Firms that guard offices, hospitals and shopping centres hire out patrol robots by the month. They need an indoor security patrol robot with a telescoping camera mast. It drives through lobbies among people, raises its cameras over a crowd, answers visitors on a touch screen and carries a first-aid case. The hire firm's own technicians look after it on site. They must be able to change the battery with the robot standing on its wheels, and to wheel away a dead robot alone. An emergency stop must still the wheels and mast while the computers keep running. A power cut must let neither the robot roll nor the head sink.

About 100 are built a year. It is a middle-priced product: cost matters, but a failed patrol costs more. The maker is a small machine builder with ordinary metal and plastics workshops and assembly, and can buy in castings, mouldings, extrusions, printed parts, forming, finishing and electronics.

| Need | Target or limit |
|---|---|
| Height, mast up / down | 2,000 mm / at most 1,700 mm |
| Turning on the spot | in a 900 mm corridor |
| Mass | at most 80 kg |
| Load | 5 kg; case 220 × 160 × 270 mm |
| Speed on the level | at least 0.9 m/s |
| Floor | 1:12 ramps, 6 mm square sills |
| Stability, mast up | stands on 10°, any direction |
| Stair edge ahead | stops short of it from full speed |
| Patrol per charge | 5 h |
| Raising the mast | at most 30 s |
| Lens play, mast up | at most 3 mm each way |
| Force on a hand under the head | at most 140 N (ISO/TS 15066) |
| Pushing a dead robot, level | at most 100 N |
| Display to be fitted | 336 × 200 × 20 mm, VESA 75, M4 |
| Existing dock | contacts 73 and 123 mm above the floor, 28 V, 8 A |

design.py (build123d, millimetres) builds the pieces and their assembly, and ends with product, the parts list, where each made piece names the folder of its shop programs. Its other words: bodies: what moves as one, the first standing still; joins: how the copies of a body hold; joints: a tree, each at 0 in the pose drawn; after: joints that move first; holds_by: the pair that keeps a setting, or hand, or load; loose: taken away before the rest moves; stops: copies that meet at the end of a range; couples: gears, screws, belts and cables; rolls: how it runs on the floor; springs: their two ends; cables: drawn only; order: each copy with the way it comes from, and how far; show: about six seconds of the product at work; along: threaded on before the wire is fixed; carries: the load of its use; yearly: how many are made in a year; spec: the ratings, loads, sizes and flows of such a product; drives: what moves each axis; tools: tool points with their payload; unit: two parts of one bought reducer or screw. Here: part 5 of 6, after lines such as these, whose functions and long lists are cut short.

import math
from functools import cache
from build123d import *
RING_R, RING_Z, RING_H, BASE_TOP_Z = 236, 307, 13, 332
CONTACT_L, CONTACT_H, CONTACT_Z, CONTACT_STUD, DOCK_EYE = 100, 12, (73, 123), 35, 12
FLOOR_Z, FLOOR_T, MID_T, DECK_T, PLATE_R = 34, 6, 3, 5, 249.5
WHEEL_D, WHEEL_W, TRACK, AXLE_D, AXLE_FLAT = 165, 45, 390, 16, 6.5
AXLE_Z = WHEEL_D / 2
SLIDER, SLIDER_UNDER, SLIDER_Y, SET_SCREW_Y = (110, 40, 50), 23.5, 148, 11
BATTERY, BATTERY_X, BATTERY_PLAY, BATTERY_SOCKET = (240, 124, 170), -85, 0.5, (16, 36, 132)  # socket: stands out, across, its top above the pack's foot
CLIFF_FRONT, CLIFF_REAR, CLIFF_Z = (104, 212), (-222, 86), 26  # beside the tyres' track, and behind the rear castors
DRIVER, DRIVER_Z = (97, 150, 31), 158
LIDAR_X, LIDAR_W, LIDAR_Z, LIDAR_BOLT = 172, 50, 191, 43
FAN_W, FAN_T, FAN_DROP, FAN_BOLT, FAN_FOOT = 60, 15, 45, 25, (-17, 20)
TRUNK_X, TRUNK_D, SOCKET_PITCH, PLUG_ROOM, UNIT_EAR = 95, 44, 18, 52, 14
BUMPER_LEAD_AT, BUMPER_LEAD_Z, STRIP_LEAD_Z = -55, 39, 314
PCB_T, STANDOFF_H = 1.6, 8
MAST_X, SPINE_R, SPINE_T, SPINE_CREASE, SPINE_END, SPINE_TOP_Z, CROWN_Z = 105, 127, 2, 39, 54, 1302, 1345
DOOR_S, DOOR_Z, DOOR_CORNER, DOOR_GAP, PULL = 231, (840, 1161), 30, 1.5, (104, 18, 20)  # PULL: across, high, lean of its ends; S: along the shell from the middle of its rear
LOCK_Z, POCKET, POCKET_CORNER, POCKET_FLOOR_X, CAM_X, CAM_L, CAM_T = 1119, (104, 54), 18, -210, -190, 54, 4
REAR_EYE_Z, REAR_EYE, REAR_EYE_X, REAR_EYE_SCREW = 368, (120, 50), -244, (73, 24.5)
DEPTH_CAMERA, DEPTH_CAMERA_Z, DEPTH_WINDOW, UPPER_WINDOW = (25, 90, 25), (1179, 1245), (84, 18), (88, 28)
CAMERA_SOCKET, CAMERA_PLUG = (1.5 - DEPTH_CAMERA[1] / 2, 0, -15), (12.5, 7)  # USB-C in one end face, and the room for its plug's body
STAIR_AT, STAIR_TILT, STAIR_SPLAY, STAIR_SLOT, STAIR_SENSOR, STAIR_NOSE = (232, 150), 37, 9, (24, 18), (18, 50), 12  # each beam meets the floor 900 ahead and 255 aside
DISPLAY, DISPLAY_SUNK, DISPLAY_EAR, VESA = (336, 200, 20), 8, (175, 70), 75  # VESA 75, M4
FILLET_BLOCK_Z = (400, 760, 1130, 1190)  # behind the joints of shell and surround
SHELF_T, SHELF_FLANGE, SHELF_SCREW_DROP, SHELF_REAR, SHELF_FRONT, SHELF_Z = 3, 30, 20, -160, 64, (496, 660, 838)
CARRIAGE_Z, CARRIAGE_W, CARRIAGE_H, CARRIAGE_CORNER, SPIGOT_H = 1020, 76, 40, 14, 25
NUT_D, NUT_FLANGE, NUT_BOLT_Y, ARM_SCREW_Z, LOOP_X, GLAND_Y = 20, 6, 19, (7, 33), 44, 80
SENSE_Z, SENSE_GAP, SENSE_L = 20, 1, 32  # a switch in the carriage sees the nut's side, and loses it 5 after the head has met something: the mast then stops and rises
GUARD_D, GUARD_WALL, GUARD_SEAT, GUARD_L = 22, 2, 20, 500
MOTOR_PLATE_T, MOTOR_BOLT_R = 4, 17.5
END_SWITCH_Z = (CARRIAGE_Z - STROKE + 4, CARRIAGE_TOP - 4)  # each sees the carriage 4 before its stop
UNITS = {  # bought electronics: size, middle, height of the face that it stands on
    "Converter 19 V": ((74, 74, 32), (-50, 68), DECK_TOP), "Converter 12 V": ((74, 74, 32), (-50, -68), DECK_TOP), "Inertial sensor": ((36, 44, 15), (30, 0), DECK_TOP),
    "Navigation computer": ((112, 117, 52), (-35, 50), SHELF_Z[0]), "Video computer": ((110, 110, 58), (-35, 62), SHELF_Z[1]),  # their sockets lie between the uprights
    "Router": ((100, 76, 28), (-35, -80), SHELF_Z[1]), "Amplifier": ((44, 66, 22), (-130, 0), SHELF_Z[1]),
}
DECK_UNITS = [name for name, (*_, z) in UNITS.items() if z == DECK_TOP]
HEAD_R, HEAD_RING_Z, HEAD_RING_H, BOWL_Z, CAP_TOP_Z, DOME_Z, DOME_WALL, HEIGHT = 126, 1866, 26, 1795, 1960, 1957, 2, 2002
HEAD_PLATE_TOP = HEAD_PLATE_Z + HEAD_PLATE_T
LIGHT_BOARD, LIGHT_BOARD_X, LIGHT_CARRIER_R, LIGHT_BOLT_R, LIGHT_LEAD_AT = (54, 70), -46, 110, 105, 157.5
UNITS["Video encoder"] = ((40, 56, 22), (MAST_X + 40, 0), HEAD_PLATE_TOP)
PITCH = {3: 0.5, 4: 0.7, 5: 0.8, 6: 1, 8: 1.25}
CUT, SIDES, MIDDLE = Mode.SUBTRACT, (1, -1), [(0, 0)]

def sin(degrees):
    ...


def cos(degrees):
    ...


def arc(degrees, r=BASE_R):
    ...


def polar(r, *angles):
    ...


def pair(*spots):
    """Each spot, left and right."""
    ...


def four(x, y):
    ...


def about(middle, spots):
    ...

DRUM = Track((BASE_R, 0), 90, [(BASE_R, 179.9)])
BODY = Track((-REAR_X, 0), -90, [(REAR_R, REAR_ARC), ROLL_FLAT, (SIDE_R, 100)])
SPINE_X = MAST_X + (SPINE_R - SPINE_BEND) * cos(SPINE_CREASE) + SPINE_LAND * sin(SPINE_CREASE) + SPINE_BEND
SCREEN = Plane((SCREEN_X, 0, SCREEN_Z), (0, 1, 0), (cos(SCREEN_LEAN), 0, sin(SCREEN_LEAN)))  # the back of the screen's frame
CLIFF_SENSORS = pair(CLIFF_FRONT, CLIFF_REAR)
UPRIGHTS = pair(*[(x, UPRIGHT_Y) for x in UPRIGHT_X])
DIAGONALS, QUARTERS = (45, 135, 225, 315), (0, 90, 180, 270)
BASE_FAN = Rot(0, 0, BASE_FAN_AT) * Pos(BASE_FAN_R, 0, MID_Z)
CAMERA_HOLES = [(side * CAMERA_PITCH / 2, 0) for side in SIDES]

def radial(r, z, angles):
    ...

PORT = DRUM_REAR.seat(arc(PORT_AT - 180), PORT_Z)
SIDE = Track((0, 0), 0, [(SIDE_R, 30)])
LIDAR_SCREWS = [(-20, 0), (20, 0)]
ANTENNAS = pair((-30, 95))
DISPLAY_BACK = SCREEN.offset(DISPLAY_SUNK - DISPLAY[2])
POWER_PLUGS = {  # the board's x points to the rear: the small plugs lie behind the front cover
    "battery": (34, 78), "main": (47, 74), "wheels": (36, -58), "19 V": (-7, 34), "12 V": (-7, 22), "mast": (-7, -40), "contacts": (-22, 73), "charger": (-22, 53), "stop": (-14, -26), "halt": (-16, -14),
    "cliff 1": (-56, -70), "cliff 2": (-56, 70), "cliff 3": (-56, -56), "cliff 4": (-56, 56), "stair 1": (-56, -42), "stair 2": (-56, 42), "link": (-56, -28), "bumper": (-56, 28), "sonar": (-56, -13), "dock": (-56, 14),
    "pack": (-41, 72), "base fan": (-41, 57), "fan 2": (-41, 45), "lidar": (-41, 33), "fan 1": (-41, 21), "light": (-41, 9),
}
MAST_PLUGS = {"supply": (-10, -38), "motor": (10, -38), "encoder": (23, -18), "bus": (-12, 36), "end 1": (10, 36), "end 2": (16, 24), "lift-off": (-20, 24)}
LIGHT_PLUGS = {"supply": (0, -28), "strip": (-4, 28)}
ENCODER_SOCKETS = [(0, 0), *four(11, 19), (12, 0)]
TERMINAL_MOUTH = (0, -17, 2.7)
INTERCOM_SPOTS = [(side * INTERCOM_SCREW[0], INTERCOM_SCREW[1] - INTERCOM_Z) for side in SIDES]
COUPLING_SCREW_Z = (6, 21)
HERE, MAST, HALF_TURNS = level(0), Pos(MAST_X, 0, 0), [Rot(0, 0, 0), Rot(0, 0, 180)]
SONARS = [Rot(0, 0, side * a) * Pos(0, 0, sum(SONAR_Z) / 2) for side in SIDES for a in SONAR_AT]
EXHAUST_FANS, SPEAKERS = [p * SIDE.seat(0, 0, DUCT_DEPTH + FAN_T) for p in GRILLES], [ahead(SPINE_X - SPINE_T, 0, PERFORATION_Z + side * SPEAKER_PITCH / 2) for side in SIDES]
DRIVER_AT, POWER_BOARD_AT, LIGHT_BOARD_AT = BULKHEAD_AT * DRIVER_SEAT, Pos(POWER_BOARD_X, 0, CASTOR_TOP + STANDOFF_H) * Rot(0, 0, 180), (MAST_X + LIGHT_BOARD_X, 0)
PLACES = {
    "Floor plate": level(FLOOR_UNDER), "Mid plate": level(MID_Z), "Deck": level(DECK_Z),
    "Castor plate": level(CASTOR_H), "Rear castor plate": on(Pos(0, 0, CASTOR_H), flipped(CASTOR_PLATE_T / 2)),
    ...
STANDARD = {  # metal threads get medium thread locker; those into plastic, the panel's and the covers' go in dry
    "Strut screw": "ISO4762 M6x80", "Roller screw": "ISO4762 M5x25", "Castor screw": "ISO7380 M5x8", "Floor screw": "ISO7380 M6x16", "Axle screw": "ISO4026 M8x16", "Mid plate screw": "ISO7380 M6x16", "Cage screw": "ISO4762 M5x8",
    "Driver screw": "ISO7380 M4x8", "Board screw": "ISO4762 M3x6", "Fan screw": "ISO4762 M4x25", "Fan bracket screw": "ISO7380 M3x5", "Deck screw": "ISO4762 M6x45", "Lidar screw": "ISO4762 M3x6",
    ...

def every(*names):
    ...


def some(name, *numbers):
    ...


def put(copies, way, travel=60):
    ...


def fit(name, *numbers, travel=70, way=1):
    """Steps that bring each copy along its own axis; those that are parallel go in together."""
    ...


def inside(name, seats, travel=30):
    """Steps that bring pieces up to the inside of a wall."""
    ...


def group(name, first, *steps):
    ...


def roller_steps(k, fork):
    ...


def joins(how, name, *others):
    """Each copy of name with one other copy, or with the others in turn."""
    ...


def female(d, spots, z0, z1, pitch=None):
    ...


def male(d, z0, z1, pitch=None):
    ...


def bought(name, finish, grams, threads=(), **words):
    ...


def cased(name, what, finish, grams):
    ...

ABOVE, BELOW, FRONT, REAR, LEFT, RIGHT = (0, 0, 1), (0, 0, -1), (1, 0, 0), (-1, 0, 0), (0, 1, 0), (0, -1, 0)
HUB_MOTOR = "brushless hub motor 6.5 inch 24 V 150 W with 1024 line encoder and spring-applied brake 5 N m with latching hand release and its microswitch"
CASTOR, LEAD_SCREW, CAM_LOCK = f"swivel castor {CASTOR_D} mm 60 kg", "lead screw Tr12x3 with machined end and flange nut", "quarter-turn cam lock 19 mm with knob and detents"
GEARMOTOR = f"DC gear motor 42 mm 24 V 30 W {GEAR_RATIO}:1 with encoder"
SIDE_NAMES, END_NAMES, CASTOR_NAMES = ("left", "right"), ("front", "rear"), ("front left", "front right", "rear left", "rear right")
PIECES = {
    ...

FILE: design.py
    "Surround": {"folder": "surround", "material": "ABS", "finish": "white plastic"},
    "Spine strip": {"folder": "spine_strip", "material": "ABS", "finish": "white plastic"},
    "Cove strip": {"folder": "cove_strip", "material": "ABS", "finish": "white plastic"},
    "Fillet block": {"folder": "fillet_block", "material": "PA12", "finish": "white plastic"},
    "Shell boss": {"folder": "shell_boss", "material": "PA12", "finish": "white plastic"},
    "Speaker pod": {"folder": "speaker_pod", "material": "PA12", "finish": "white plastic"},
    "Fan duct": {"folder": "fan_duct", "material": "PA12", "finish": "white plastic"},
    "Rear bezel": {"folder": "rear_bezel", "material": "PA12", "finish": "white paint"},
    "Panel tab": {"folder": "panel_tab", "material": "aluminium 5052-H32", "finish": "aluminium"},
    "Service panel": {"folder": "service_panel", "material": "ABS", "finish": "white plastic"},
    "Door": {"folder": "door", "material": "ABS", "finish": "white plastic"},
    "Lock pocket": {"folder": "lock_pocket", "material": "PA12", "finish": "white paint"},
    "Lock cam": {"folder": "lock_cam", "material": "mild steel S235", "finish": "zinc steel"},
    "Lock keeper": {"folder": "lock_keeper", "material": "PA12", "finish": "white plastic"},
    "Door stop": {"folder": "door_stop", "material": "PA12", "finish": "white plastic"},
    "Hinge block": {"folder": "hinge_block", "material": "PA12", "finish": "white plastic"},
    "Hinge arm": {"folder": "hinge_arm", "material": "aluminium 6061-T6", "finish": "aluminium"},
    "Door rib": {"folder": "door_rib", "material": "aluminium 6061-T6", "finish": "aluminium"},
    "Column top": {"folder": "column_top", "material": "ABS", "finish": "white plastic"},
    "Top bearer": {"folder": "top_bearer", "material": "PA12", "finish": "white plastic"},
    "Crown": {"folder": "crown", "material": "ABS", "finish": "black plastic"},
    "Crown ring": {"folder": "crown_ring", "material": "ABS", "finish": "black plastic"},
    "Crown post": {"folder": "crown_post", "material": "aluminium 6061-T6", "finish": "aluminium"},
    "Dish": {"folder": "dish", "material": "ABS", "finish": "black plastic"},
    "Head neck": {"folder": "head_neck", "material": "aluminium 6061-T6", "finish": "#1b1b1d aluminium"},
    "Head plate": {"folder": "head_plate", "material": "aluminium 5052-H32", "finish": "aluminium"},
    "Light board": {"folder": "light_board", "material": "FR4", "finish": "green plastic"},
    "Light carrier": {"folder": "light_carrier", "material": "PA12", "finish": "white plastic"},
    "Head bowl": {"folder": "head_bowl", "material": "ABS", "finish": "black plastic"},
    "Head light ring": {"folder": "head_light_ring", "material": "acrylic", "finish": "#f6f8e4 plastic"},
    "Head cap": {"folder": "head_cap", "material": "ABS", "finish": "black plastic"},
    "Cap post": {"folder": "cap_post", "material": "PA12", "finish": "white plastic"},
    "Camera carrier": {"folder": "camera_carrier", "material": "PA12", "finish": "black paint"},
    "Dome": {"folder": "dome", "material": "PC", "finish": "clear"},
    **{name: {"bought": size, "finish": "blackened steel"} for name, size in STANDARD.items()},
    "Contact screw": {"bought": STANDARD["Contact screw"], "finish": "brass"}, "Contact nut": {"bought": "ISO4032 M3", "finish": "brass"},
    "Contact washer": {"bought": "DIN137 M3"}, "Ring terminal": bought("crimp ring terminal M3 for 2.5 mm2, tinned copper", "tin", 1, material="copper"),
    "Lock nut": {"bought": "ISO7040 M8"}, "Cliff sensor nut": {"bought": "ISO4035 M12x1"}, "End switch nut": {"bought": "ISO4035 M8x1"}, "Lift-off nut": {"bought": "ISO4035 M8x1"},
    "Top screw": {"bought": STANDARD["Top screw"], "finish": "stainless steel"}, "Top insert": {"bought": "INSERT M4x8"}, "Shell nut": {"bought": "CLINCH M6"},
    "Shell pin": bought("locating pin 6 x 18 with tapered nose, hexagon collar and M6 stud", "steel", 9, male(6, 0, -16)), "Duct washer": bought("wide washer 4.3 x 15 x 1.2", "zinc steel", 1.5),
    "Hinge pin": {"bought": "ISO2338 5x30"}, "Bearing outer ring": {"bought": "BEARING 608"}, "Bearing inner ring": {"bought": "BEARING 608"},
    "Washer": {"bought": "ISO7089 M6"}, "Hinge washer": {"bought": "ISO7089 M5"}, "Fan nut": {"bought": "ISO10511 M4"}, "Panel nut": {"bought": "CLINCH M4"}, "Driver nut": {"bought": "CLINCH M4"},
    "Shelf nut": {"bought": "CLINCH M5"}, "Rest pin": {"bought": "ISO2338 5x24"}, "Magnet": {"bought": "MAGNET 6x3"},
    "Trunk bush": bought("push-in cable bush for a 44 hole", "black plastic", 2), "Cable bush": bought("push-in cable bush for a 22 hole", "black plastic", 0.8),
    "Cam washer": bought("wide washer 4.3 x 12 x 1", "zinc steel", 0.8), "Rod washer": bought("wide washer 6.4 x 18 x 1.6", "zinc steel", 2.8), "Shoulder screw": bought("shoulder screw 6 x 50 with M5 thread", "blackened steel", 15, male(5, 0, -9.5)),
    "Castor top": bought(CASTOR, "zinc steel", 110), "Castor fork": bought(CASTOR, "zinc steel", 135), "Castor wheel": bought(CASTOR, "grey plastic", 80),
    "Roller": bought("nylon roller 40 x 16 with plain bore 6, 60 kg", "black plastic", 20), "Roller pin": {"bought": "ISO2338 6x32"},
    "Hub motor stator": bought(HUB_MOTOR, "steel", 1700), "Hub motor rotor": bought(HUB_MOTOR, "aluminium", 1110), "Tyre": bought(HUB_MOTOR, "black rubber", 400, material="rubber"),
    "Wheel brake": bought(HUB_MOTOR, "steel", 390), "Release lever": bought(HUB_MOTOR, "#c01820 paint", 12),
    "Droop buffer": bought("rubber buffer sleeve 22 x 11.8 x 15", "black rubber", 5, material="rubber"),
    "Mast buffer": bought("rubber buffer 14 x 15 with M4 stud", "black rubber", 5, male(4, 0, -8)), "Stop buffer": bought("rubber buffer 10 x 10 with M4 stud", "black rubber", 3, male(4, 0, -8)),
    "Battery": bought("LiFePO4 battery 25.6 V 30 Ah with protection board, thermistor and coulomb counter on RS-485", "#2456a8 plastic", 8500),
    "Wheel driver": bought("two-channel hub servo driver 24 V 15 A 30 A peak, CAN, with brake outputs, logic supply and halt input", "#202226 aluminium", 450),
    **cased("Converter 19 V", "DC converter 24 V to 19 V 8 A", "aluminium", 300), **cased("Converter 12 V", "DC converter 24 V to 12 V 10 A", "aluminium", 300),
    **cased("Inertial sensor", "inertial sensor 5 V USB", "#c8641e aluminium", 40), **cased("Navigation computer", "mini PC 19 V 40 W with fan", "#303238 aluminium", 800),
    **cased("Video computer", "video analytics computer 19 V 40 W with fan", "#303238 aluminium", 950), **cased("Router", "LTE and WLAN router with PoE+ switch 12 V 6 W", "#39506e aluminium", 290),
    **cased("Amplifier", "stereo amplifier 12 V 10 W", "#202226 aluminium", 90), **cased("Video encoder", "four-channel video encoder PoE+ 12 W with 12 V output and RS-485", "#202226 aluminium", 70),
    "Standoff": bought("hexagon standoff M3 x 8 male-female", "brass", 1, male(3, 0, -5) + female(3, MIDDLE, STANDOFF_H, 2)),
    "Cliff sensor": bought("infrared distance switch M12 24 V", "steel", 20, male(12, 0, 30, 1)), "End switch": bought("inductive proximity switch M8 24 V, 2 mm on all metals", "steel", 12, male(8, 0, 28, 1)),
    "Lift-off switch": bought("short inductive proximity switch M8 24 V, 2 mm on all metals, with drag-chain lead", "steel", 12, male(8, 0, SENSE_L, 1)),
    "Fan": bought("fan 60 x 15 24 V 1.5 W", "black plastic", 35), "Lidar": bought("2D lidar 270 degrees 24 V 4 W", "black plastic", 130, female(3, LIDAR_SCREWS, 0, -6)),
    "Ultrasonic sensor": bought("closed-face ultrasonic sensor 16 mm 40 kHz 5 V, RS-485", "white plastic", 7), "Dock sensor": bought("infrared docking receiver 5 V", "black plastic", 6),
    "Bumper": bought("safety edge 18 x 7, 800 long, 8k2", "#3a3b3e rubber", 120, material="rubber EPDM"), "Light strip": bought("self-adhesive LED strip 24 V 8 W, 1420 long", "white plastic", 40),
    "Head strip": bought("self-adhesive addressable RGB LED strip 12 V 7 W, 690 long", "white plastic", 20), "Stair sensor": bought("laser distance switch 18 mm 24 V 1 W, 2 m range", "steel", 35),
    "Charging socket": bought("panel socket M12 30 V 8 A", "steel", 10, male(12, 0, -14, 1)), "Main switch": bought("latching push switch M12 30 V 2 A", "steel", 10, male(12, 0, -14, 1)),
    "Port nut": bought("panel nut M12x1", "steel", 1.3, female(12, MIDDLE, 0, 3, 1)), "Slot nut": bought("slot nut M5 with spring ball, for slot 6", "zinc steel", 2, female(5, MIDDLE, -0.5, -5)),
    "Cable gland": bought("cable gland M12x1.5 for 7 mm", "black plastic", 4, male(12, 0, -8, 1.5)), "Gland nut": bought("lock nut M12x1.5 for a gland", "brass", 2, female(12, MIDDLE, 0, 2.8, 1.5)),
    "Antenna": bought("self-adhesive LTE and WLAN antenna", "black plastic", 35),
    "Coupling": bought("Oldham shaft coupling 20 x 26, bores 6 and 8, 1 mm offset", "aluminium", 18, [{"male": False, "d": 4, "pitch": PITCH[4], "from": [10, 0, z], "to": [4, 0, z]} for z in COUPLING_SCREW_Z]),
    "Gearmotor": bought(GEARMOTOR, "steel", 560, female(4, polar(MOTOR_BOLT_R, *QUARTERS), 0, -8)), "Gearmotor shaft": bought(GEARMOTOR, "steel", 13),
    "Lead screw": bought(LEAD_SCREW, "steel", 390, male(8, SHELF_Z[0] - 11, SHELF_Z[0] + 2)), "Lead nut": bought(LEAD_SCREW, "bronze", 85, female(5, pair((0, NUT_BOLT_Y)), 0, -NUT_FLANGE)),
    "Intercom": bought("intercom module with camera, microphone and call button 5 V", "black plastic", 90, female(4, INTERCOM_SPOTS, 0, -9)),
    "Depth camera": bought("stereo depth camera 90 x 25 x 25 5 V 2 W", "#55585e aluminium", 75, female(3, CAMERA_HOLES, -DEPTH_CAMERA[0], 4 - DEPTH_CAMERA[0])),
    "Display": bought("open-frame touch display 14 inch 12 V 12 W", "#f4f6fa plastic", 1500, female(4, four(VESA / 2, VESA / 2), DISPLAY_SUNK - DISPLAY[2], DISPLAY_SUNK - DISPLAY[2] + 8)),
    "Speaker": bought("loudspeaker 50 mm 4 ohm 5 W", "black plastic", 60), "Head camera": bought("camera module 14 mm 5 V, 160 degrees", "#101114 plastic", 12),
    "Lock body": bought(CAM_LOCK, "black plastic", 25, male(19, 0, -18, 1)), "Lock knob": bought(CAM_LOCK, "black plastic", 35, female(4, MIDDLE, POCKET_FLOOR_X - CAM_X - CAM_T + 0.1, POCKET_FLOOR_X - CAM_X + 7)),
    "Lock body nut": bought("panel nut M19x1", "zinc steel", 5, female(19, MIDDLE, 0, 4, 1)),
    "Stop button": bought("emergency stop button 22 mm, two break contacts 24 V 3 A", "#c01820 plastic", 55, male(22, 0, -20, 1)), "Stop button nut": bought("panel nut M22x1", "black plastic", 3, female(22, MIDDLE, 0, 5, 1)),
}

WHEEL_STEPS = [step for k, side in enumerate(SIDES, 1) for step in (
    group(f"{SIDE_NAMES[k - 1]} wheel", [f"Slider-{k}"], put(some("Slider bush", k, k + 2), ABOVE), put([f"{name}-{k}" for name in ("Hub motor stator", "Hub motor rotor", "Wheel brake", "Release lever", "Tyre")], (0, side, 0)), *fit("Axle screw", 2 * k - 1, 2 * k)),
    put(f"@{SIDE_NAMES[k - 1]} wheel", (0, side, 0)))]
CASTOR_STEPS = [step for name, plate, castors in (("front castors", "Castor plate-1", (1, 2)), ("left castor", "Rear castor plate-1", (3,)), ("right castor", "Rear castor plate-2", (4,))) for step in (
    group(name, [plate], *[put([f"Castor top-{n}", f"Castor fork-{n}", f"Castor wheel-{n}"], BELOW) for n in castors], *fit("Castor screw", *range(4 * castors[0] - 3, 4 * castors[-1] + 1))),
    put(f"@{name}", ABOVE, 240))]
SHELF_BOLTS, POWER_BOLTS, MAST_BOLTS, HEAD_BOLTS = [range(4 * k + 1, 4 * k + 5) for k in range(3)], range(1, 7), range(7, 11), range(11, 15)
MAST_COPIES = [*every("Lead nut", "Carriage", "Glider", "Shoulder screw", "Screw guard", "Lift-off switch", "Lift-off nut", "Cable arm", "Arm screw", "Mast tube", "Tube screw", "Neck screw", "Head neck", "Neck bolt", "Head plate", "Light board", "Light carrier", "Head strip",
                      "Video encoder", "Encoder screw", "Head bowl", "Head light ring", "Head cap", "Cap post", "Head screw", "Camera carrier", "Head camera", "Dome"), "Cable bush-2", *some("Standoff", *HEAD_BOLTS), *some("Board screw", *HEAD_BOLTS)]

# The chassis stands on a trestle until its struts are in. Each cover lies on its form while its rails, bosses and tabs are bonded, and these sit on the form's pins.
ORDER = [
    {"put": ["Floor plate-1"]}, put("Guide rod", ABOVE), *fit("Rod washer"), *fit("Floor screw"), put("Droop buffer", ABOVE, 200), *fit("Cliff sensor"), *fit("Cliff sensor nut"),
    *[step for k in (1, 2) for step in (group(f"cage {k}", [f"Battery cage-{k}"], put([f"Battery pad-{k}"], BELOW, 190)), put(f"@cage {k}", ABOVE, 200))], group("bulkhead", "Bulkhead", *fit("Driver nut")), put("@bulkhead", ABOVE, 200), *fit("Cage screw"),
    group("axle", "Roll bar", *WHEEL_STEPS), put("@axle", ABOVE, 260), put("Wheel spring", ABOVE, 130), put("Bar fork", FRONT), *fit("Fork screw"), put("Wheel driver", FRONT), *fit("Driver screw"),
    *roller_steps(1, "Roller fork"), put("Castor spacer", ABOVE, 200), *CASTOR_STEPS, put("Post", ABOVE, 140), *fit("Strut screw", travel=100), *fit("Standoff", *POWER_BOLTS), put("Power board", ABOVE), *fit("Board screw", *POWER_BOLTS),
    put("Battery", REAR, 300), *roller_steps(2, "Battery stop"),
    group("mid plate", "Mid plate", *fit("Trunk bush", 1), put("Bump stop", BELOW), *fit("Mid plate screw", 1, 2), put("Cover bracket", BELOW), *fit("Cover bracket screw", travel=180),
          group("fan", "Fan bracket", *fit("Fan", 1), *fit("Fan screw"), *fit("Fan nut")), put("@fan", BELOW), *fit("Fan bracket screw", travel=90),
          group("lidar", "Lidar bracket", put("Lidar", ABOVE, 80), *fit("Lidar screw")), put("@lidar", BELOW, 80), *fit("Lidar bracket screw")),
    put("@mid plate", ABOVE, 200), *fit("Mid plate screw", *range(3, 11)), put("Deck spacer", ABOVE),
    group("deck", "Deck", *fit("Trunk bush", 2), put(every("Upright", "Top post"), ABOVE), *fit("Foot screw"), *fit("Rest pin"), put(every(*DECK_UNITS), ABOVE), *fit("Deck unit screw"), put("Slot filler", BELOW), *fit("Filler screw")),
    put("@deck", ABOVE), *fit("Deck screw"),
    group("collar", "Collar", put("Light strip", ABOVE), put("Base light ring", ABOVE), put("Base top", ABOVE)), put("@collar", ABOVE, 960), *fit("Shell pin"),
    group("lift", ["Lead screw-1", "Lead nut-1"],
          group("carriage", "Carriage", *fit("Glider", travel=20)), put("@carriage", ABOVE), *fit("Shoulder screw", travel=80), *fit("Lift-off switch"), *fit("Lift-off nut"), put("Screw guard", ABOVE), put("Mast tube", ABOVE, 520), *fit("Tube screw"),
          group("bearings", "Bearing block", put(["Bearing outer ring-1", "Bearing inner ring-1"], BELOW), put("Bearing sleeve", ABOVE), put(["Bearing outer ring-2", "Bearing inner ring-2"], ABOVE), *fit("Mast buffer")),
          put("@bearings", BELOW, 70), *fit("Lock nut"), group("lift shelf", "Lift shelf", *fit("Shelf nut", *SHELF_BOLTS[0])), put("@lift shelf", BELOW),
          put("Guide", ABOVE, 1300), *fit("Guide screw", 1, 2, 3, 4), put("Coupling", BELOW), *fit("Coupling screw", 2),
          put("Spacer", BELOW), group("motor", ["Gearmotor-1", "Gearmotor shaft-1"], put("Motor plate", ABOVE), *fit("Motor screw")), put("@motor", BELOW), *fit("Motor plate screw"), *fit("Coupling screw", 1),
          put("Cable arm", REAR), *fit("Arm screw"), *fit("End switch"), *fit("End switch nut"),
          *fit("Cable bush", 1), put("Navigation computer", ABOVE), *fit("Shelf unit screw", 1, 2, 3, 4), *fit("Standoff", *MAST_BOLTS), put("Mast board", ABOVE), *fit("Board screw", *MAST_BOLTS)),
    put("@lift", ABOVE, 880), *fit("Shelf screw", *SHELF_BOLTS[0]),
    group("computers", "Computer shelf", *fit("Shelf nut", *SHELF_BOLTS[1]), put(every("Video computer", "Router", "Amplifier"), ABOVE), *fit("Shelf unit screw", *range(5, 15))), put("@computers", REAR, 250), *fit("Shelf screw", *SHELF_BOLTS[1]),
    group("bin shelf", "Bin shelf", *fit("Shelf nut", *SHELF_BOLTS[2]), *fit("Cable gland"), *fit("Gland nut")), put("@bin shelf", REAR, 250), *fit("Shelf screw", *SHELF_BOLTS[2]), put("Slot nut", ABOVE, 360), put("Bin wall", REAR, 200), *fit("Bin screw"),
    group("top plate", "Top plate", *fit("Shell nut"), put("Antenna", ABOVE), put("Mast bush", ABOVE), put("Wiper", ABOVE), put("Mast stop", BELOW), *fit("Bush screw"), *fit("Stop buffer"),
          put("Crown post", ABOVE), *fit("Crown screw", 3, 4),
          *[step for k in (1, 2) for step in (group(f"bearer {k}", [f"Top bearer-{k}"], *fit("Top insert", k, k + 2)), put(f"@bearer {k}", ABOVE))], *fit("Bearer screw")),
    put("@top plate", ABOVE, 730), *fit("Top plate screw"), *fit("Guide screw", 5, 6, 7, 8),
    *[step for k in (1, 2) for step in (group(f"hinge {k}", [f"Hinge block-{k}"], put([f"Hinge arm-{k}"], RIGHT), put([f"Hinge pin-{k}"], ABOVE)), put(f"@hinge {k}", LEFT))], *fit("Hinge washer"), *fit("Hinge screw"),
    put("Spine former", FRONT), *fit("Washer", 1, 2), *fit("Former foot screw"), *fit("Former screw"),
    group("depth cameras", "Camera bracket", *fit("Depth camera", 1, 2, travel=8), *fit("Camera screw")), put("@depth cameras", FRONT), *fit("Camera bracket screw"),
    group("spine", "Spine panel", put("Intercom", REAR), *fit("Intercom screw"), put("Speaker pod", REAR), put("Speaker", REAR)), put("@spine", FRONT), *fit("Spine screw"),
    group("screen", "Screen frame", *fit("Display", way=-1), *fit("Display screw"), put("Screen bracket", -SCREEN.z_dir), *fit("VESA screw"),
          group("band", "Screen band", *[step for k in (1, 2) for step in (group(f"stair sensor {k}", [f"Stair holder-{k}"], *fit("Stair sensor", k)), put(f"@stair sensor {k}", ABOVE))], put("Wing lap", REAR)), put("@band", REAR, 150)),
    put("@screen", FRONT, 120), *fit("Screen bracket screw"),
    group("shell", "Column shell", *[step for k, seat in enumerate(PLACES["Panel screw"], 1) for step in (group(f"tab {k}", [f"Panel tab-{k}"], *fit("Panel nut", k)), put(f"@tab {k}", -Plane(seat).z_dir, 30))],
          group("rear eye", "Rear bezel", put(["Depth camera-3"], FRONT)), put("@rear eye", FRONT), *fit("Rear bezel screw"),
          *inside("Shell boss", [(k, p * SIDE.seat(0, 0)) for k, p in enumerate(PLACES["Shell boss"], 1)]), *inside("Fan duct", enumerate(EXHAUST_FANS, 1)),
          put(["Wing cleat-1"], RIGHT), put(["Wing cleat-2"], LEFT),
          put("Lock keeper", FRONT), *inside("Door stop", [(1, BODY.seat(DOOR_S, 0))]),
          put("Spine strip", ABOVE, 1000), put("Surround", ABOVE, 200), put("Cove strip", FRONT, 120),
          *[put([copy], BELOW, z - 300) for copy, z in zip(every("Fillet block")[::-1], sorted(FILLET_BLOCK_Z * 2, reverse=True))]),
    put("@shell", ABOVE, 1480), *fit("Washer", 3, 4), *fit("Shell screw"), put(some("Fan", 2, 3), ABOVE, 120), *fit("Duct washer"), *fit("Duct screw"),
    {"put": ["Bin floor-1"], "path": [[0, 0, 3], [-260, 0, 0]]}, *fit("Bin floor screw"),
    group("door", "Door", put("Door rib", FRONT, 130), put("Lock pocket", FRONT), put(["Lock body-1", "Lock knob-1"], REAR), *fit("Lock body nut")), put("@door", REAR, 150), {"put": some("Rib screw", 1, 2), "path": [[0, 0, -160], [-200, 0, 0]]}, *fit("Rib screw", 3, 4, travel=200),
    *fit("Lock cam"), *fit("Cam washer"), *fit("Cam screw"),
    group("column top", "Column top", *fit("Stop button"), *fit("Stop button nut")), put("@column top", ABOVE, 600), *fit("Top screw"),
    put(["Screen wing-1"], LEFT, 120), put(["Screen wing-2"], RIGHT, 120),
    group("crown", "Crown", put("Crown ring", ABOVE), put("Dish", ABOVE, 100)), put("@crown", ABOVE, 600), *fit("Washer", 5, 6), *fit("Crown screw", 1, 2),
    put("Service panel", REAR, 150), *fit("Panel screw"),
    group("head", "Head plate", *fit("Cable bush", 2), *fit("Standoff", *HEAD_BOLTS), put("Light board", ABOVE), *fit("Board screw", *HEAD_BOLTS), put("Video encoder", ABOVE), *fit("Encoder screw"),
          group("beacon", "Light carrier", put("Head strip", ABOVE)), put("@beacon", ABOVE), *fit("Head screw", 9, 10, 11, 12),
          group("cameras", "Camera carrier", *fit("Head camera"), put("Dome", ABOVE)), put("@cameras", ABOVE), *fit("Head screw", 1, 2, 3, 4),
          group("cap", "Head cap", put("Cap post", BELOW, 90), put("Head light ring", BELOW)), put("@cap", ABOVE, 150), *fit("Head screw", 5, 6, 7, 8), put("Head bowl", BELOW), put("Head neck", BELOW, 90), *fit("Neck bolt", travel=130)),
    put("@head", ABOVE), *fit("Neck screw"),
    group("rear cover", "Rear cover", put(["Cover rail-3"], LEFT), put(["Cover rail-4"], RIGHT), put("Contact carrier", FRONT), put("Contact strip", REAR),
          *fit("Contact sleeve"), *fit("Contact screw"), *fit("Ring terminal"), *fit("Contact washer"), *fit("Contact nut"), put("Dock sensor", FRONT),
          group("port", "Port housing", *fit("Charging socket"), *fit("Main switch"), *fit("Port nut"), *fit("Magnet", 1, 2, way=-1)), put("@port", -Plane(PORT).z_dir)),
    put("@rear cover", REAR, 290),
    group("front cover", "Front cover", *inside("Sonar holder", [(k, p * DRUM.seat(0, 0)) for k, p in enumerate(SONARS, 1)]),
          put(["Sonar panel-1"], (cos(30), sin(30), 0)), put(["Sonar panel-2"], (cos(30), -sin(30), 0)), *fit("Ultrasonic sensor", way=-1), put("Bumper", FRONT, 280), put(["Cover rail-1"], RIGHT), put(["Cover rail-2"], LEFT)),
    put("@front cover", FRONT, 270), *fit("Cover screw"),
    *[step for k, side in enumerate(SIDES, 1) for step in (group(f"strip {k}", [f"Side strip-{k}"], *fit("Magnet", 2 * k + 3, 2 * k + 4, way=-1)), put(f"@strip {k}", (0, side, 0)))],
    group("flap", "Port flap", *fit("Magnet", 3, 4, way=-1)), put("@flap", Plane(PORT).z_dir),
]

# ---- The harness. Ties and plugs are left out
def run(d, corners, body="frame"):
    """Points of a cable that is tied along these corners; it bends at a little over three diameters."""
    corners, points = [Vector(c) for c in corners], []
    ways = [(b - a).normalized() for a, b in zip(corners, corners[1:])]
    for corner, before, after in zip(corners, [ways[0], *ways], [*ways, ways[-1]]):
        half = before.get_angle(after) / 2
        reach = 3.15 * d * sin(half) / cos(half)
        points += [(corner - before * reach, before), (corner + after * reach, after)] if reach > 0.5 else [(corner, after)]
    return [[body, [round(v, 2) for v in point], [round(v, 4) for v in way]] for point, way in points]


def lead(d, *corners, body="frame", before=(), after=()):
    """before and after: runs on other bodies, to which it hangs slack."""
    return {"d": d, "finish": "black rubber", "through": [*before, *run(d, corners, body), *after]}


def socket(name, k, side, drop=None, out=PLUG_ROOM):
    """The corners with which a lead comes to a unit's socket: from the side, or from the height drop."""
    (length, width, height), (x, y), z = UNITS[name]
    x, z = x + (k - (int(length / 22) - 1) / 2) * SOCKET_PITCH, z + height / 2
    return [*([(x, y + side * (width / 2 + out), drop)] if drop else []), (x, y + side * (width / 2 + out), z), (x, y + side * (width / 2 - 3), z)]


def plug(name, z):
    """From a board's socket straight up."""
    board, sockets = next(pair for pair in (("Power board", POWER_PLUGS), ("Mast board", MAST_PLUGS)) if name in pair[1])
    x, y, top = spot(PLACES[board][0], *sockets[name], PCB_T)
    return [(x, y, top), (x, y, z)]


def trunk(name, x, y, z=300):
    """From the power board, under the lidar, and through its own place in the trunk's holes."""
    return [*plug(name, UNDER_LIDAR_Z), (TRUNK_X + x, y, UNDER_LIDAR_Z), (TRUNK_X + x, y, z)]


def lane(name, y, x):
    """From the power board back over the battery."""
    return [*plug(name, UNDER_LIDAR_Z), (135, y, UNDER_LIDAR_Z), (105, y, LANE_Z), (x, y, LANE_Z)]


def pack(y):
    """Down into the battery's socket."""
    x = BATTERY_X - (BATTERY[0] + BATTERY_SOCKET[0]) / 2 - 1
    return [(x + 40, y, LANE_Z), (x, y, LANE_Z), (x, y, FLOOR_Z + BATTERY_SOCKET[2])]


def spot(place, *local):
    return (place * Pos(*local)).position


def terminal(place):
    """Down into a ring terminal's barrel, clear of the stud above it."""
    _, y, z = TERMINAL_MOUTH
    above = spot(place, 0, y - 28, z + 12)
    return [(above.X, above.Y, LANE_Z), above, spot(place, 0, y - 8, z), spot(place, 0, y, z)]


def sonar(k, z):
    return [spot(PLACES["Ultrasonic sensor"][k], 0, z, -depth) for depth in (17, 35)]


def encoder(k, z):
    x, y = about(UNITS["Video encoder"][1], ENCODER_SOCKETS)[k]
    return [(x, y, z), (x, y, HEAD_PLATE_TOP + UNITS["Video encoder"][0][2] - 3)]


def head_plug(name, z):
    x, y, top = spot(PLACES["Light board"][0], *LIGHT_PLUGS[name], PCB_T)
    return [(x, y, top), (x, y, z)]


LANE_Z, UNDER_LIDAR_Z, RISER_Y, DISPLAY_PLUG_Y, LOOP_Z = 216.5, 168, 142, 25, 740  # RISER_Y: beside the shelves; LOOP_Z: the bottom of the head's loop
NAV, VIDEO, C19, C12, TERMINAL_ROOM = "Navigation computer", "Video computer", "Converter 19 V", "Converter 12 V", 45
DRIVER_FACE, BUMPER_LEAD = spot(DRIVER_AT, 0, 0, DRIVER[2] - 6).X, DRUM.seat(arc(BUMPER_LEAD_AT), BUMPER_LEAD_Z)
LIDAR_BACK, HEAD_LEAD_X, STRIP_LEAD = LIDAR_X - LIDAR_W / 2, MAST_X - GUARD_D / 2 - 4, MAST * radial(LIGHT_CARRIER_R, HEAD_RING_Z + HEAD_RING_H / 2, [LIGHT_LEAD_AT])[0]
SENSE_LEAD_X = LOOP_X + 8
TO_DISPLAY = [[(170, side * DISPLAY_PLUG_Y, 952), spot(DISPLAY_BACK.location, side * DISPLAY_PLUG_Y, -65)] for side in SIDES]

# Rails
#   Battery 25.6 V, 30 A fuse: 7 mm lead to the power board. Its coulomb counter reports on RS-485, 3 mm lead.
#   Main relay (30 A DC): every rail below lies behind it, and battery and chargers before it. The main switch feeds its coil, 1 A fuse, 3 mm lead: off is off on the dock and on the cord too.
#   Motor rail 25.6 V, through both stop relays in series (30 A DC): wheel driver 12.5 A rated, 30 A peak, with both brakes, 0.5 A each; mast board 0.53 A, 2 A fuse.
#   After a reset the controller charges it through a transistor, a PTC and 47 ohm, for about a second at most. The relays then close one by one, and it reads the volts behind each, so a weld or a short is found.
#   19 V 8 A, from its converter (10 A fuse): both computers, 2.1 A each; their USB ports give 5 V to depth cameras, inertial sensor and intercom.
#   12 V 10 A, from its converter (10 A fuse): display 1 A, amplifier 1 A, router 2.4 A with the head's power over Ethernet.
#   Sensor rail 25.6 V, 3 A fuse: lidar, cliff and stair sensors, light strip, fans, relay coils, the wheel driver's logic.
#   5 V 1 A on each of the three boards: logic, sonar, dock sensor and encoder.
#   Charging 28 V 8 A: the contact strips and the socket each have their own ideal diode and 10 A fuse, and each is sensed. With the cord in, the halt line stays open.
# Drivers and inputs
#   Hub motors, their encoders and brakes: wheel driver, one 6 mm lead each through the hollow axle. Springs close the brakes, 5 N m each, when the power or the halt line goes: a 1:12 ramp asks 2.5 N m.
#   Each brake's release lever works without power; its microswitch, in the same lead, keeps the driver off while the lever is out. The freed robot rolls at about 20 N.
#   The halt line, 4 mm lead, is fed through the stop button and through a watchdog. The driver never brakes with more than 5 N m either: that is 56 N m on the body, whose castors lift at 62.
#   Mast motor: bridge on the mast board, 4 mm lead; its encoder, both end switches and the lift-off switch: mast board, 3 mm leads. The screw holds the head without power.
#   The navigation computer raises the mast only when the robot stands, and drives on only once the lower end switch sees the carriage.
#   Stop button: each break contact feeds one relay's coil, 4 mm lead; the controller senses it, and closes the relays again only after a reset.
#   Two stair sensors see an edge 730 before the front castors reach it. Loaded, and with 0.1 s of delay, a halt from 1 m/s takes 410 on the level and 520 down 2 degrees;
#   on steeper slopes the inertial sensor holds the speed to 0.6 m/s, and a halt down a 1:12 ramp takes 350. Four cliff sensors guard turning and reversing, at 0.2 m/s.
#   These, the bumper, the dock sensor and the chain of four ultrasonic sensors: power board, which opens the halt line. Three fans and the base's light strip: power board.
#   Lidar, depth cameras, inertial sensor, wheel driver (CAN), battery and two boards (RS-485): navigation computer.
#   Display, intercom and amplifier: video computer. Loudspeakers: amplifier. Head cameras and light board: video encoder, on the 7 mm lead from the router. The head's strip: light board.
CABLES = [
    # Supply and wheels
    lead(7, *plug("battery", LANE_Z), (-110, -62, LANE_Z), *pack(-8)),
    lead(3, *lane("pack", -44, -115), *pack(4)),
    lead(3, *plug("main", LANE_Z), (-110, -70, LANE_Z), (-145, -80, LANE_Z), spot(PLACES["Main switch"][0], 0, 0, -40), spot(PLACES["Main switch"][0], 0, 0, -14)),
    lead(5, *lane("charger", -53, -100), (-120, -100, LANE_Z), spot(PLACES["Charging socket"][0], 0, 0, -45), spot(PLACES["Charging socket"][0], 0, 0, -14)),
    *[lead(4, *[(x + 2.5 * side, y, z) for x, y, z in lane("contacts", 2.5 * side - 35, -150)], *terminal(place)) for side, place in zip(SIDES, PLACES["Ring terminal"])],
    *[lead(d, *plug(name, z), (DRIVER_FACE, plug(name, z)[0][1], z)) for d, name, z in ((7, "wheels", DRIVER_Z + 5), (4, "halt", DRIVER_Z - 5))],
    *[lead(6, (0, side * 92, 112), (0, side * 92, 160), (52, side * 92, 160), (52, side * (DRIVER[1] / 2 - 12), 160),
           before=run(6, [(0, side * TRACK / 2, AXLE_Z), (0, side * (SLIDER_Y - SLIDER[1] / 2 - 2), AXLE_Z)], f"{name} slider")) for name, side in zip(SIDE_NAMES, SIDES)],
    # Sensors of the base
    *[lead(3, *plug(f"cliff {k}", 135), (190, side * 150, 135), (x, y, 135), (x, y, CLIFF_Z + 34)) for k, side, (x, y) in zip((1, 2), SIDES, CLIFF_SENSORS)],
    *[lead(3, *lane(f"cliff {k}", side * 48, x), (x, y, LANE_Z), (x, y, CLIFF_Z + 34)) for k, side, (x, y) in zip((3, 4), SIDES, CLIFF_SENSORS[2:])],
    lead(3, *plug("bumper", 145), (185, -150, 145), spot(BUMPER_LEAD, 0, 106, -26), spot(BUMPER_LEAD, 0, 0, -26), spot(BUMPER_LEAD, 0, 0, 0.5)),
    lead(3, *lane("dock", -27, -150), (-226, -10, LANE_Z), (-226, -10, sum(CONTACT_Z) / 2), spot(PLACES["Dock sensor"][0], -10, 0, -8)),
    lead(3, *plug("sonar", 159), (185, 110, 159), *sonar(1, 3)[::-1]),
    *[lead(3, *sonar(a, -3), *sonar(b, 3)[::-1]) for a, b in ((1, 0), (0, 2), (2, 3))],
    lead(3, *lane("base fan", -72, -30), (-60, -110, LANE_Z), (-110, -150, 120), spot(BASE_FAN, 8, -20, -104), spot(BASE_FAN, 8, -20, -FAN_DROP - FAN_W / 2)),
    lead(4, *plug("lidar", UNDER_LIDAR_Z), (125, -12, UNDER_LIDAR_Z), (125, -12, 205), (LIDAR_BACK, -12, 205)),
    # Through the trunk's holes
    lead(5, *trunk("19 V", -4, -13, 305), *socket(C19, 2, -1, 305, TERMINAL_ROOM)),
    lead(5, *trunk("12 V", -13, -4, 305), *socket(C12, 0, 1, 305, TERMINAL_ROOM)),
    lead(5, *trunk("mast", 5, -13), (-22, -RISER_Y, 400), (-22, -RISER_Y, 545), *plug("supply", 545)[::-1]),

    lead(4, *trunk("stop", -4, -4), (-80, -166, 385), (-80, -166, 1200), (-56, -120, 1200), (-116, -40, 1200), (-116, -10, 1200)),
    lead(4, *trunk("link", -4, 13), *socket(NAV, 0, 1, 400)),
    lead(4, (DRIVER_FACE, 4, DRIVER_Z + 35), (TRUNK_X - 4, 4, DRIVER_Z + 35), (TRUNK_X - 4, 4, 300), *socket(NAV, 1, 1, 400)),
    lead(5, (LIDAR_BACK, 13, 200), (TRUNK_X + 5, 13, 200), (TRUNK_X + 5, 13, 300), *socket(NAV, 3, 1, 400)),
    lead(3, *trunk("light", -13, 5, STRIP_LEAD_Z), (-170, 0, STRIP_LEAD_Z), (10 - RING_R, 0, STRIP_LEAD_Z)),
    *[lead(3, *trunk(f"fan {k}", 5, side * 4), (10, side * 135, 380), (24, side * 158, 440), (24, side * 158, fan.position.Z + 42), spot(fan, side * 20, 42, FAN_T / 2), spot(fan, side * 20, FAN_W / 2, FAN_T / 2))
      for k, side, fan in zip((1, 2), SIDES, EXHAUST_FANS[::-1])],  # each has a plug beside its fan
    *[lead(3, *trunk(f"stair {k}", 13, side * 5), (60, side * 44, 330), (60, side * 44, 370), (176, side * 42, 410), (176, side * 42, 940), (225, side * 42, 940), (215, side * 110, 975),
           spot(sensor, 0, 0, STAIR_SENSOR[1] + 25), spot(sensor, 0, 0, STAIR_SENSOR[1])) for k, side, sensor in zip((1, 2), SIDES, PLACES["Stair sensor"])],
    # Low voltage to the column
    lead(5, *socket(C19, 1, 1, 345, TERMINAL_ROOM)[::-1], *socket(NAV, 2, 1, 420)),
    lead(5, *socket(C19, 2, 1, 345, TERMINAL_ROOM)[::-1], (-26, 169, 440), *socket(VIDEO, 2, 1, 600)),
    lead(4, *socket(C12, 2, -1, 345, TERMINAL_ROOM)[::-1], *socket("Router", 2, -1, 440)),
    lead(4, *socket(C12, 0, -1, None, TERMINAL_ROOM)[::-1], (-72, -150, 720), *socket("Amplifier", 1, -1, 720)),
    lead(4, *socket(C12, 1, -1, None, TERMINAL_ROOM)[::-1], (-53, -150, 780), (10, -100, 780), (170, -64, 780), *TO_DISPLAY[1]),
    # Navigation
    lead(3, *socket("Inertial sensor", 0, 1, 300)[::-1], *socket(NAV, 4, 1, 400)),
    lead(4, spot(PLACES["Depth camera"][2], *CAMERA_SOCKET), spot(PLACES["Depth camera"][2], -80, *CAMERA_SOCKET[1:]), (-175, -80, REAR_EYE_Z), (-175, -80, 570), *socket(NAV, 0, -1, 570)),
    *[lead(4, spot(camera, *CAMERA_SOCKET), spot(camera, -64, *CAMERA_SOCKET[1:]), (146 - 8 * k, -76 - 14 * k, DEPTH_CAMERA_Z[k]), (146 - 8 * k, -76 - 14 * k, 580 + 10 * k), *socket(NAV, 4 - k, -1, 580 + 10 * k))
      for k, camera in enumerate(PLACES["Depth camera"][:2])],
    lead(5, *socket("Router", 0, -1, 615)[::-1], *socket(NAV, 2, -1, 615)),
    # Lift
    lead(3, *plug("bus", 556), *socket(NAV, 1, -1, 556)),
    lead(4, *plug("motor", 540), (LOOP_X, -76, 540), (LOOP_X, -76, 356), (MAST_X - 11, -16, 356)),
    lead(3, *plug("encoder", 530), (LOOP_X - 8, -68, 530), (LOOP_X - 8, -68, 346), (MAST_X - 12, -12, 346)),
    lead(3, *plug("end 1", END_SWITCH_Z[0]), (MAST_X, -95, END_SWITCH_Z[0]), spot(PLACES["End switch"][0], 0, 0, 32)),
    lead(3, *plug("end 2", 570), (MAST_X, -90, 570), (MAST_X, -90, END_SWITCH_Z[1]), spot(PLACES["End switch"][1], 0, 0, 32)),
    lead(3, *plug("lift-off", 564), (16, -RISER_Y, 564), (16, -RISER_Y, 803), (16, GLAND_Y + 8, 803), (SENSE_LEAD_X, GLAND_Y + 8, 803), (SENSE_LEAD_X, GLAND_Y + 8, LOOP_Z), (SENSE_LEAD_X, GLAND_Y - 28, LOOP_Z),
         after=run(3, [(SENSE_LEAD_X, 0, CARRIAGE_Z), (SENSE_LEAD_X, 0, CARRIAGE_Z + SENSE_Z), spot(PLACES["Lift-off switch"][0], 0, 0, SENSE_L)], "mast")),  # tied along the head's loop
    # Video, sound and radio
    lead(4, *socket("Router", 3, -1, 740)[::-1], *socket(VIDEO, 0, 1, 740)),
    lead(5, *socket(VIDEO, 3, 1, 770)[::-1], (-17, 112, 770), (110, 112, 770), (170, 64, 770), *TO_DISPLAY[0]),
    lead(4, *socket(VIDEO, 4, 1, 785)[::-1], (1, 104, 785), (110, 104, 785), (162, 56, 785), (162, 0, 810), (SPINE_X - SPINE_T - 16, 0, 810)),
    lead(3, *socket(VIDEO, 0, -1, 730, 30)[::-1], *socket("Amplifier", 1, 1, 730)),
    *[lead(3, *[(x + 3 * side, y, z) for x, y, z in socket("Amplifier", 0, -1)[::-1]], (-172, -85, 671 + 3 * side), (-172, -64, 603 + 3 * side), (168, -64, 603 + 3 * side), spot(speaker, -14, 0, -32), spot(speaker, -8, 0, -17))
      for side, speaker in zip(SIDES, PLACES["Speaker"])],
    *[lead(3, (x + 5, y + side * 22, 1200), (x + 16, side * 158, 1200), (x + 16, side * 158, 755), *socket("Router", 1 + k, 1, 755, 25)) for k, side, (x, y) in zip((0, 1), SIDES, ANTENNAS)],
    # The head's lead hangs in a loop between the gland and the carriage's arm. Inside the mast it is tied along the guard, in which the lead screw runs.
    # Under the neck, above the guard, it has a coupler and 150 of slack, so that the head comes off
    lead(7, *socket("Router", 1, -1, 797, PLUG_ROOM + 6)[::-1], (16, 150, 797), (16, 150, 905), (LOOP_X, GLAND_Y, 905), (LOOP_X, GLAND_Y, LOOP_Z), (LOOP_X, GLAND_Y - 28, LOOP_Z),
         after=run(7, [(LOOP_X, 0, CARRIAGE_Z + 14), (LOOP_X, 0, 1100), (HEAD_LEAD_X, 0, 1148), (HEAD_LEAD_X, 0, 1600), (MAST_X - 5, 0, 1740), (MAST_X - 5, 0, 1935), *encoder(0, 1935)], "mast")),
    *[lead(3, spot(camera, 0, 0, -24), spot(camera, 0, 0, -36), *encoder(k, 1912 + 4 * k), body="mast") for k, camera in zip((1, 3, 4, 2), PLACES["Head camera"])],
    lead(3, *head_plug("supply", 1910), *encoder(5, 1910), body="mast"),
    lead(3, *head_plug("strip", 1905), spot(STRIP_LEAD, 0, 0, -20) + Vector(0, 0, 26), spot(STRIP_LEAD, 0, 0, -20), spot(STRIP_LEAD, 0, 0, 0), body="mast"),
]

product = {
    "name": "Security patrol robot with telescoping mast",
    "yearly": 100,
    "pieces": PIECES,
    "bodies": {
        "frame": ["Floor plate-1"],
        **{f"{name} slider": [f"Slider-{k}", f"Hub motor stator-{k}", f"Wheel brake-{k}", *some("Slider bush", k, k + 2), *some("Axle screw", 2 * k - 1, 2 * k)] for k, name in enumerate(SIDE_NAMES, 1)},
        **{f"{name} wheel": [f"Hub motor rotor-{k}", f"Tyre-{k}"] for k, name in enumerate(SIDE_NAMES, 1)},
        **{f"{name} release": [f"Release lever-{k}"] for k, name in enumerate(SIDE_NAMES, 1)},
        **{f"{name} strip": [f"Side strip-{k}", *some("Magnet", 2 * k + 3, 2 * k + 4)] for k, name in enumerate(SIDE_NAMES, 1)},
        **{f"{name} fork": [f"Castor fork-{k}"] for k, name in enumerate(CASTOR_NAMES, 1)},
        **{f"{name} castor": [f"Castor wheel-{k}"] for k, name in enumerate(CASTOR_NAMES, 1)},
        **{f"{name} roller": [f"Roller-{k}"] for k, name in enumerate(END_NAMES, 1)},
        "mast": MAST_COPIES,
        "spindle": every("Lead screw", "Bearing inner ring", "Bearing sleeve", "Lock nut", "Coupling", "Coupling screw", "Gearmotor shaft"),
        "door": every("Door", "Door rib", "Rib screw", "Lock pocket", "Hinge arm", "Lock body", "Lock body nut"),
        "lock": every("Lock knob", "Lock cam", "Cam washer", "Cam screw"),
        "flap": ["Port flap-1", *some("Magnet", 3, 4)],
    },
    # Glue is solvent cement between ABS pieces; foam tape under pads, antennas, light strips and bumper; an elastic adhesive that can be cut
    # on the door's ribs, dome, light rings, sensors and loudspeakers; and methacrylate elsewhere
    "joins": [
        *joins("press", "Slider bush", "Slider-1", "Slider-2"), *joins("press", "Glider", "Carriage-1"), *joins("press", "Roller pin", "Roller fork-1", "Battery stop-1"), *joins("press", "Top insert", *every("Top bearer")), *joins("glue", "Hinge pin", *every("Hinge block")),
        *joins("press", "Panel nut", *every("Panel tab")), *joins("press", "Driver nut", "Bulkhead-1"), *joins("press", "Shell nut", "Top plate-1"), *joins("press", "Shelf nut", *[shelf for shelf in every("Lift shelf", "Computer shelf", "Bin shelf") for _ in UPRIGHTS]),  # clinched
        *joins("press", "Rest pin", *some("Upright", 1, 2, 3, 4, 3, 3)), ["Carriage-1", "Lead nut-1", "rests"], *joins("glue", "Screw guard", "Carriage-1"),
        *joins("press", "Trunk bush", "Mid plate-1", "Deck-1"), *joins("press", "Cable bush", "Lift shelf-1", "Head plate-1"),
        *joins("press", "Bearing outer ring", "Bearing block-1"), *joins("press", "Bearing inner ring", "Lead screw-1"), *joins("press", "Droop buffer", *every("Guide rod")),
        *joins("glue", "Magnet", *[seat for seat in every("Port housing", "Port flap", "Side strip") for _ in SIDES]),
        *joins("glue", "Battery pad", *every("Battery cage")), *joins("glue", "Antenna", "Top plate-1"),
        *joins("glue", "Cover rail", *["Front cover-1"] * 2, *["Rear cover-1"] * 2), *joins("glue", "Sonar holder", "Front cover-1"), *joins("glue", "Ultrasonic sensor", *every("Sonar holder")),
        *joins("glue", "Sonar holder", *some("Sonar panel", 1, 1, 2, 2)), *joins("glue", "Bumper", "Front cover-1"), *joins("glue", "Dock sensor", "Contact carrier-1"),
        *[join for name in ("Contact carrier", "Port housing") for join in joins("glue", name, "Rear cover-1")],
        *joins("glue", "Light strip", "Collar-1"), *joins("glue", "Base top", "Collar-1"), *joins("glue", "Base light ring", "Base top-1"),
        *[join for name in ("Panel tab", "Shell boss", "Fan duct", "Lock keeper", "Door stop", "Fillet block", "Cove strip", "Wing cleat", "Screen wing") for join in joins("glue", name, "Column shell-1")],
        *joins("glue", "Fillet block", *every("Spine strip") * 3, "Surround-1", "Surround-1"), *joins("glue", "Speaker", *every("Speaker pod")), ["Depth camera-3", "Rear bezel-1", "glue"],
        *joins("glue", "Speaker pod", "Spine panel-1"), *joins("glue", "Wing cleat", *every("Screen wing")[::-1]), *joins("glue", "Wing lap", "Screen band-1"), *joins("glue", "Stair holder", "Screen band-1"),
        *joins("glue", "Stair sensor", *every("Stair holder")), *joins("glue", "Head strip", "Light carrier-1"),
        *joins("glue", "Lock pocket", "Door-1"), *joins("glue", "Door rib", "Door-1"), *joins("glue", "Screen band", "Screen frame-1"), *joins("glue", "Crown ring", "Crown-1"), *joins("glue", "Dish", "Crown-1"),
        *joins("glue", "Cap post", "Head cap-1"), *joins("glue", "Head light ring", "Head cap-1"), *joins("glue", "Head camera", "Camera carrier-1"), *joins("glue", "Dome", "Camera carrier-1"),
    ],
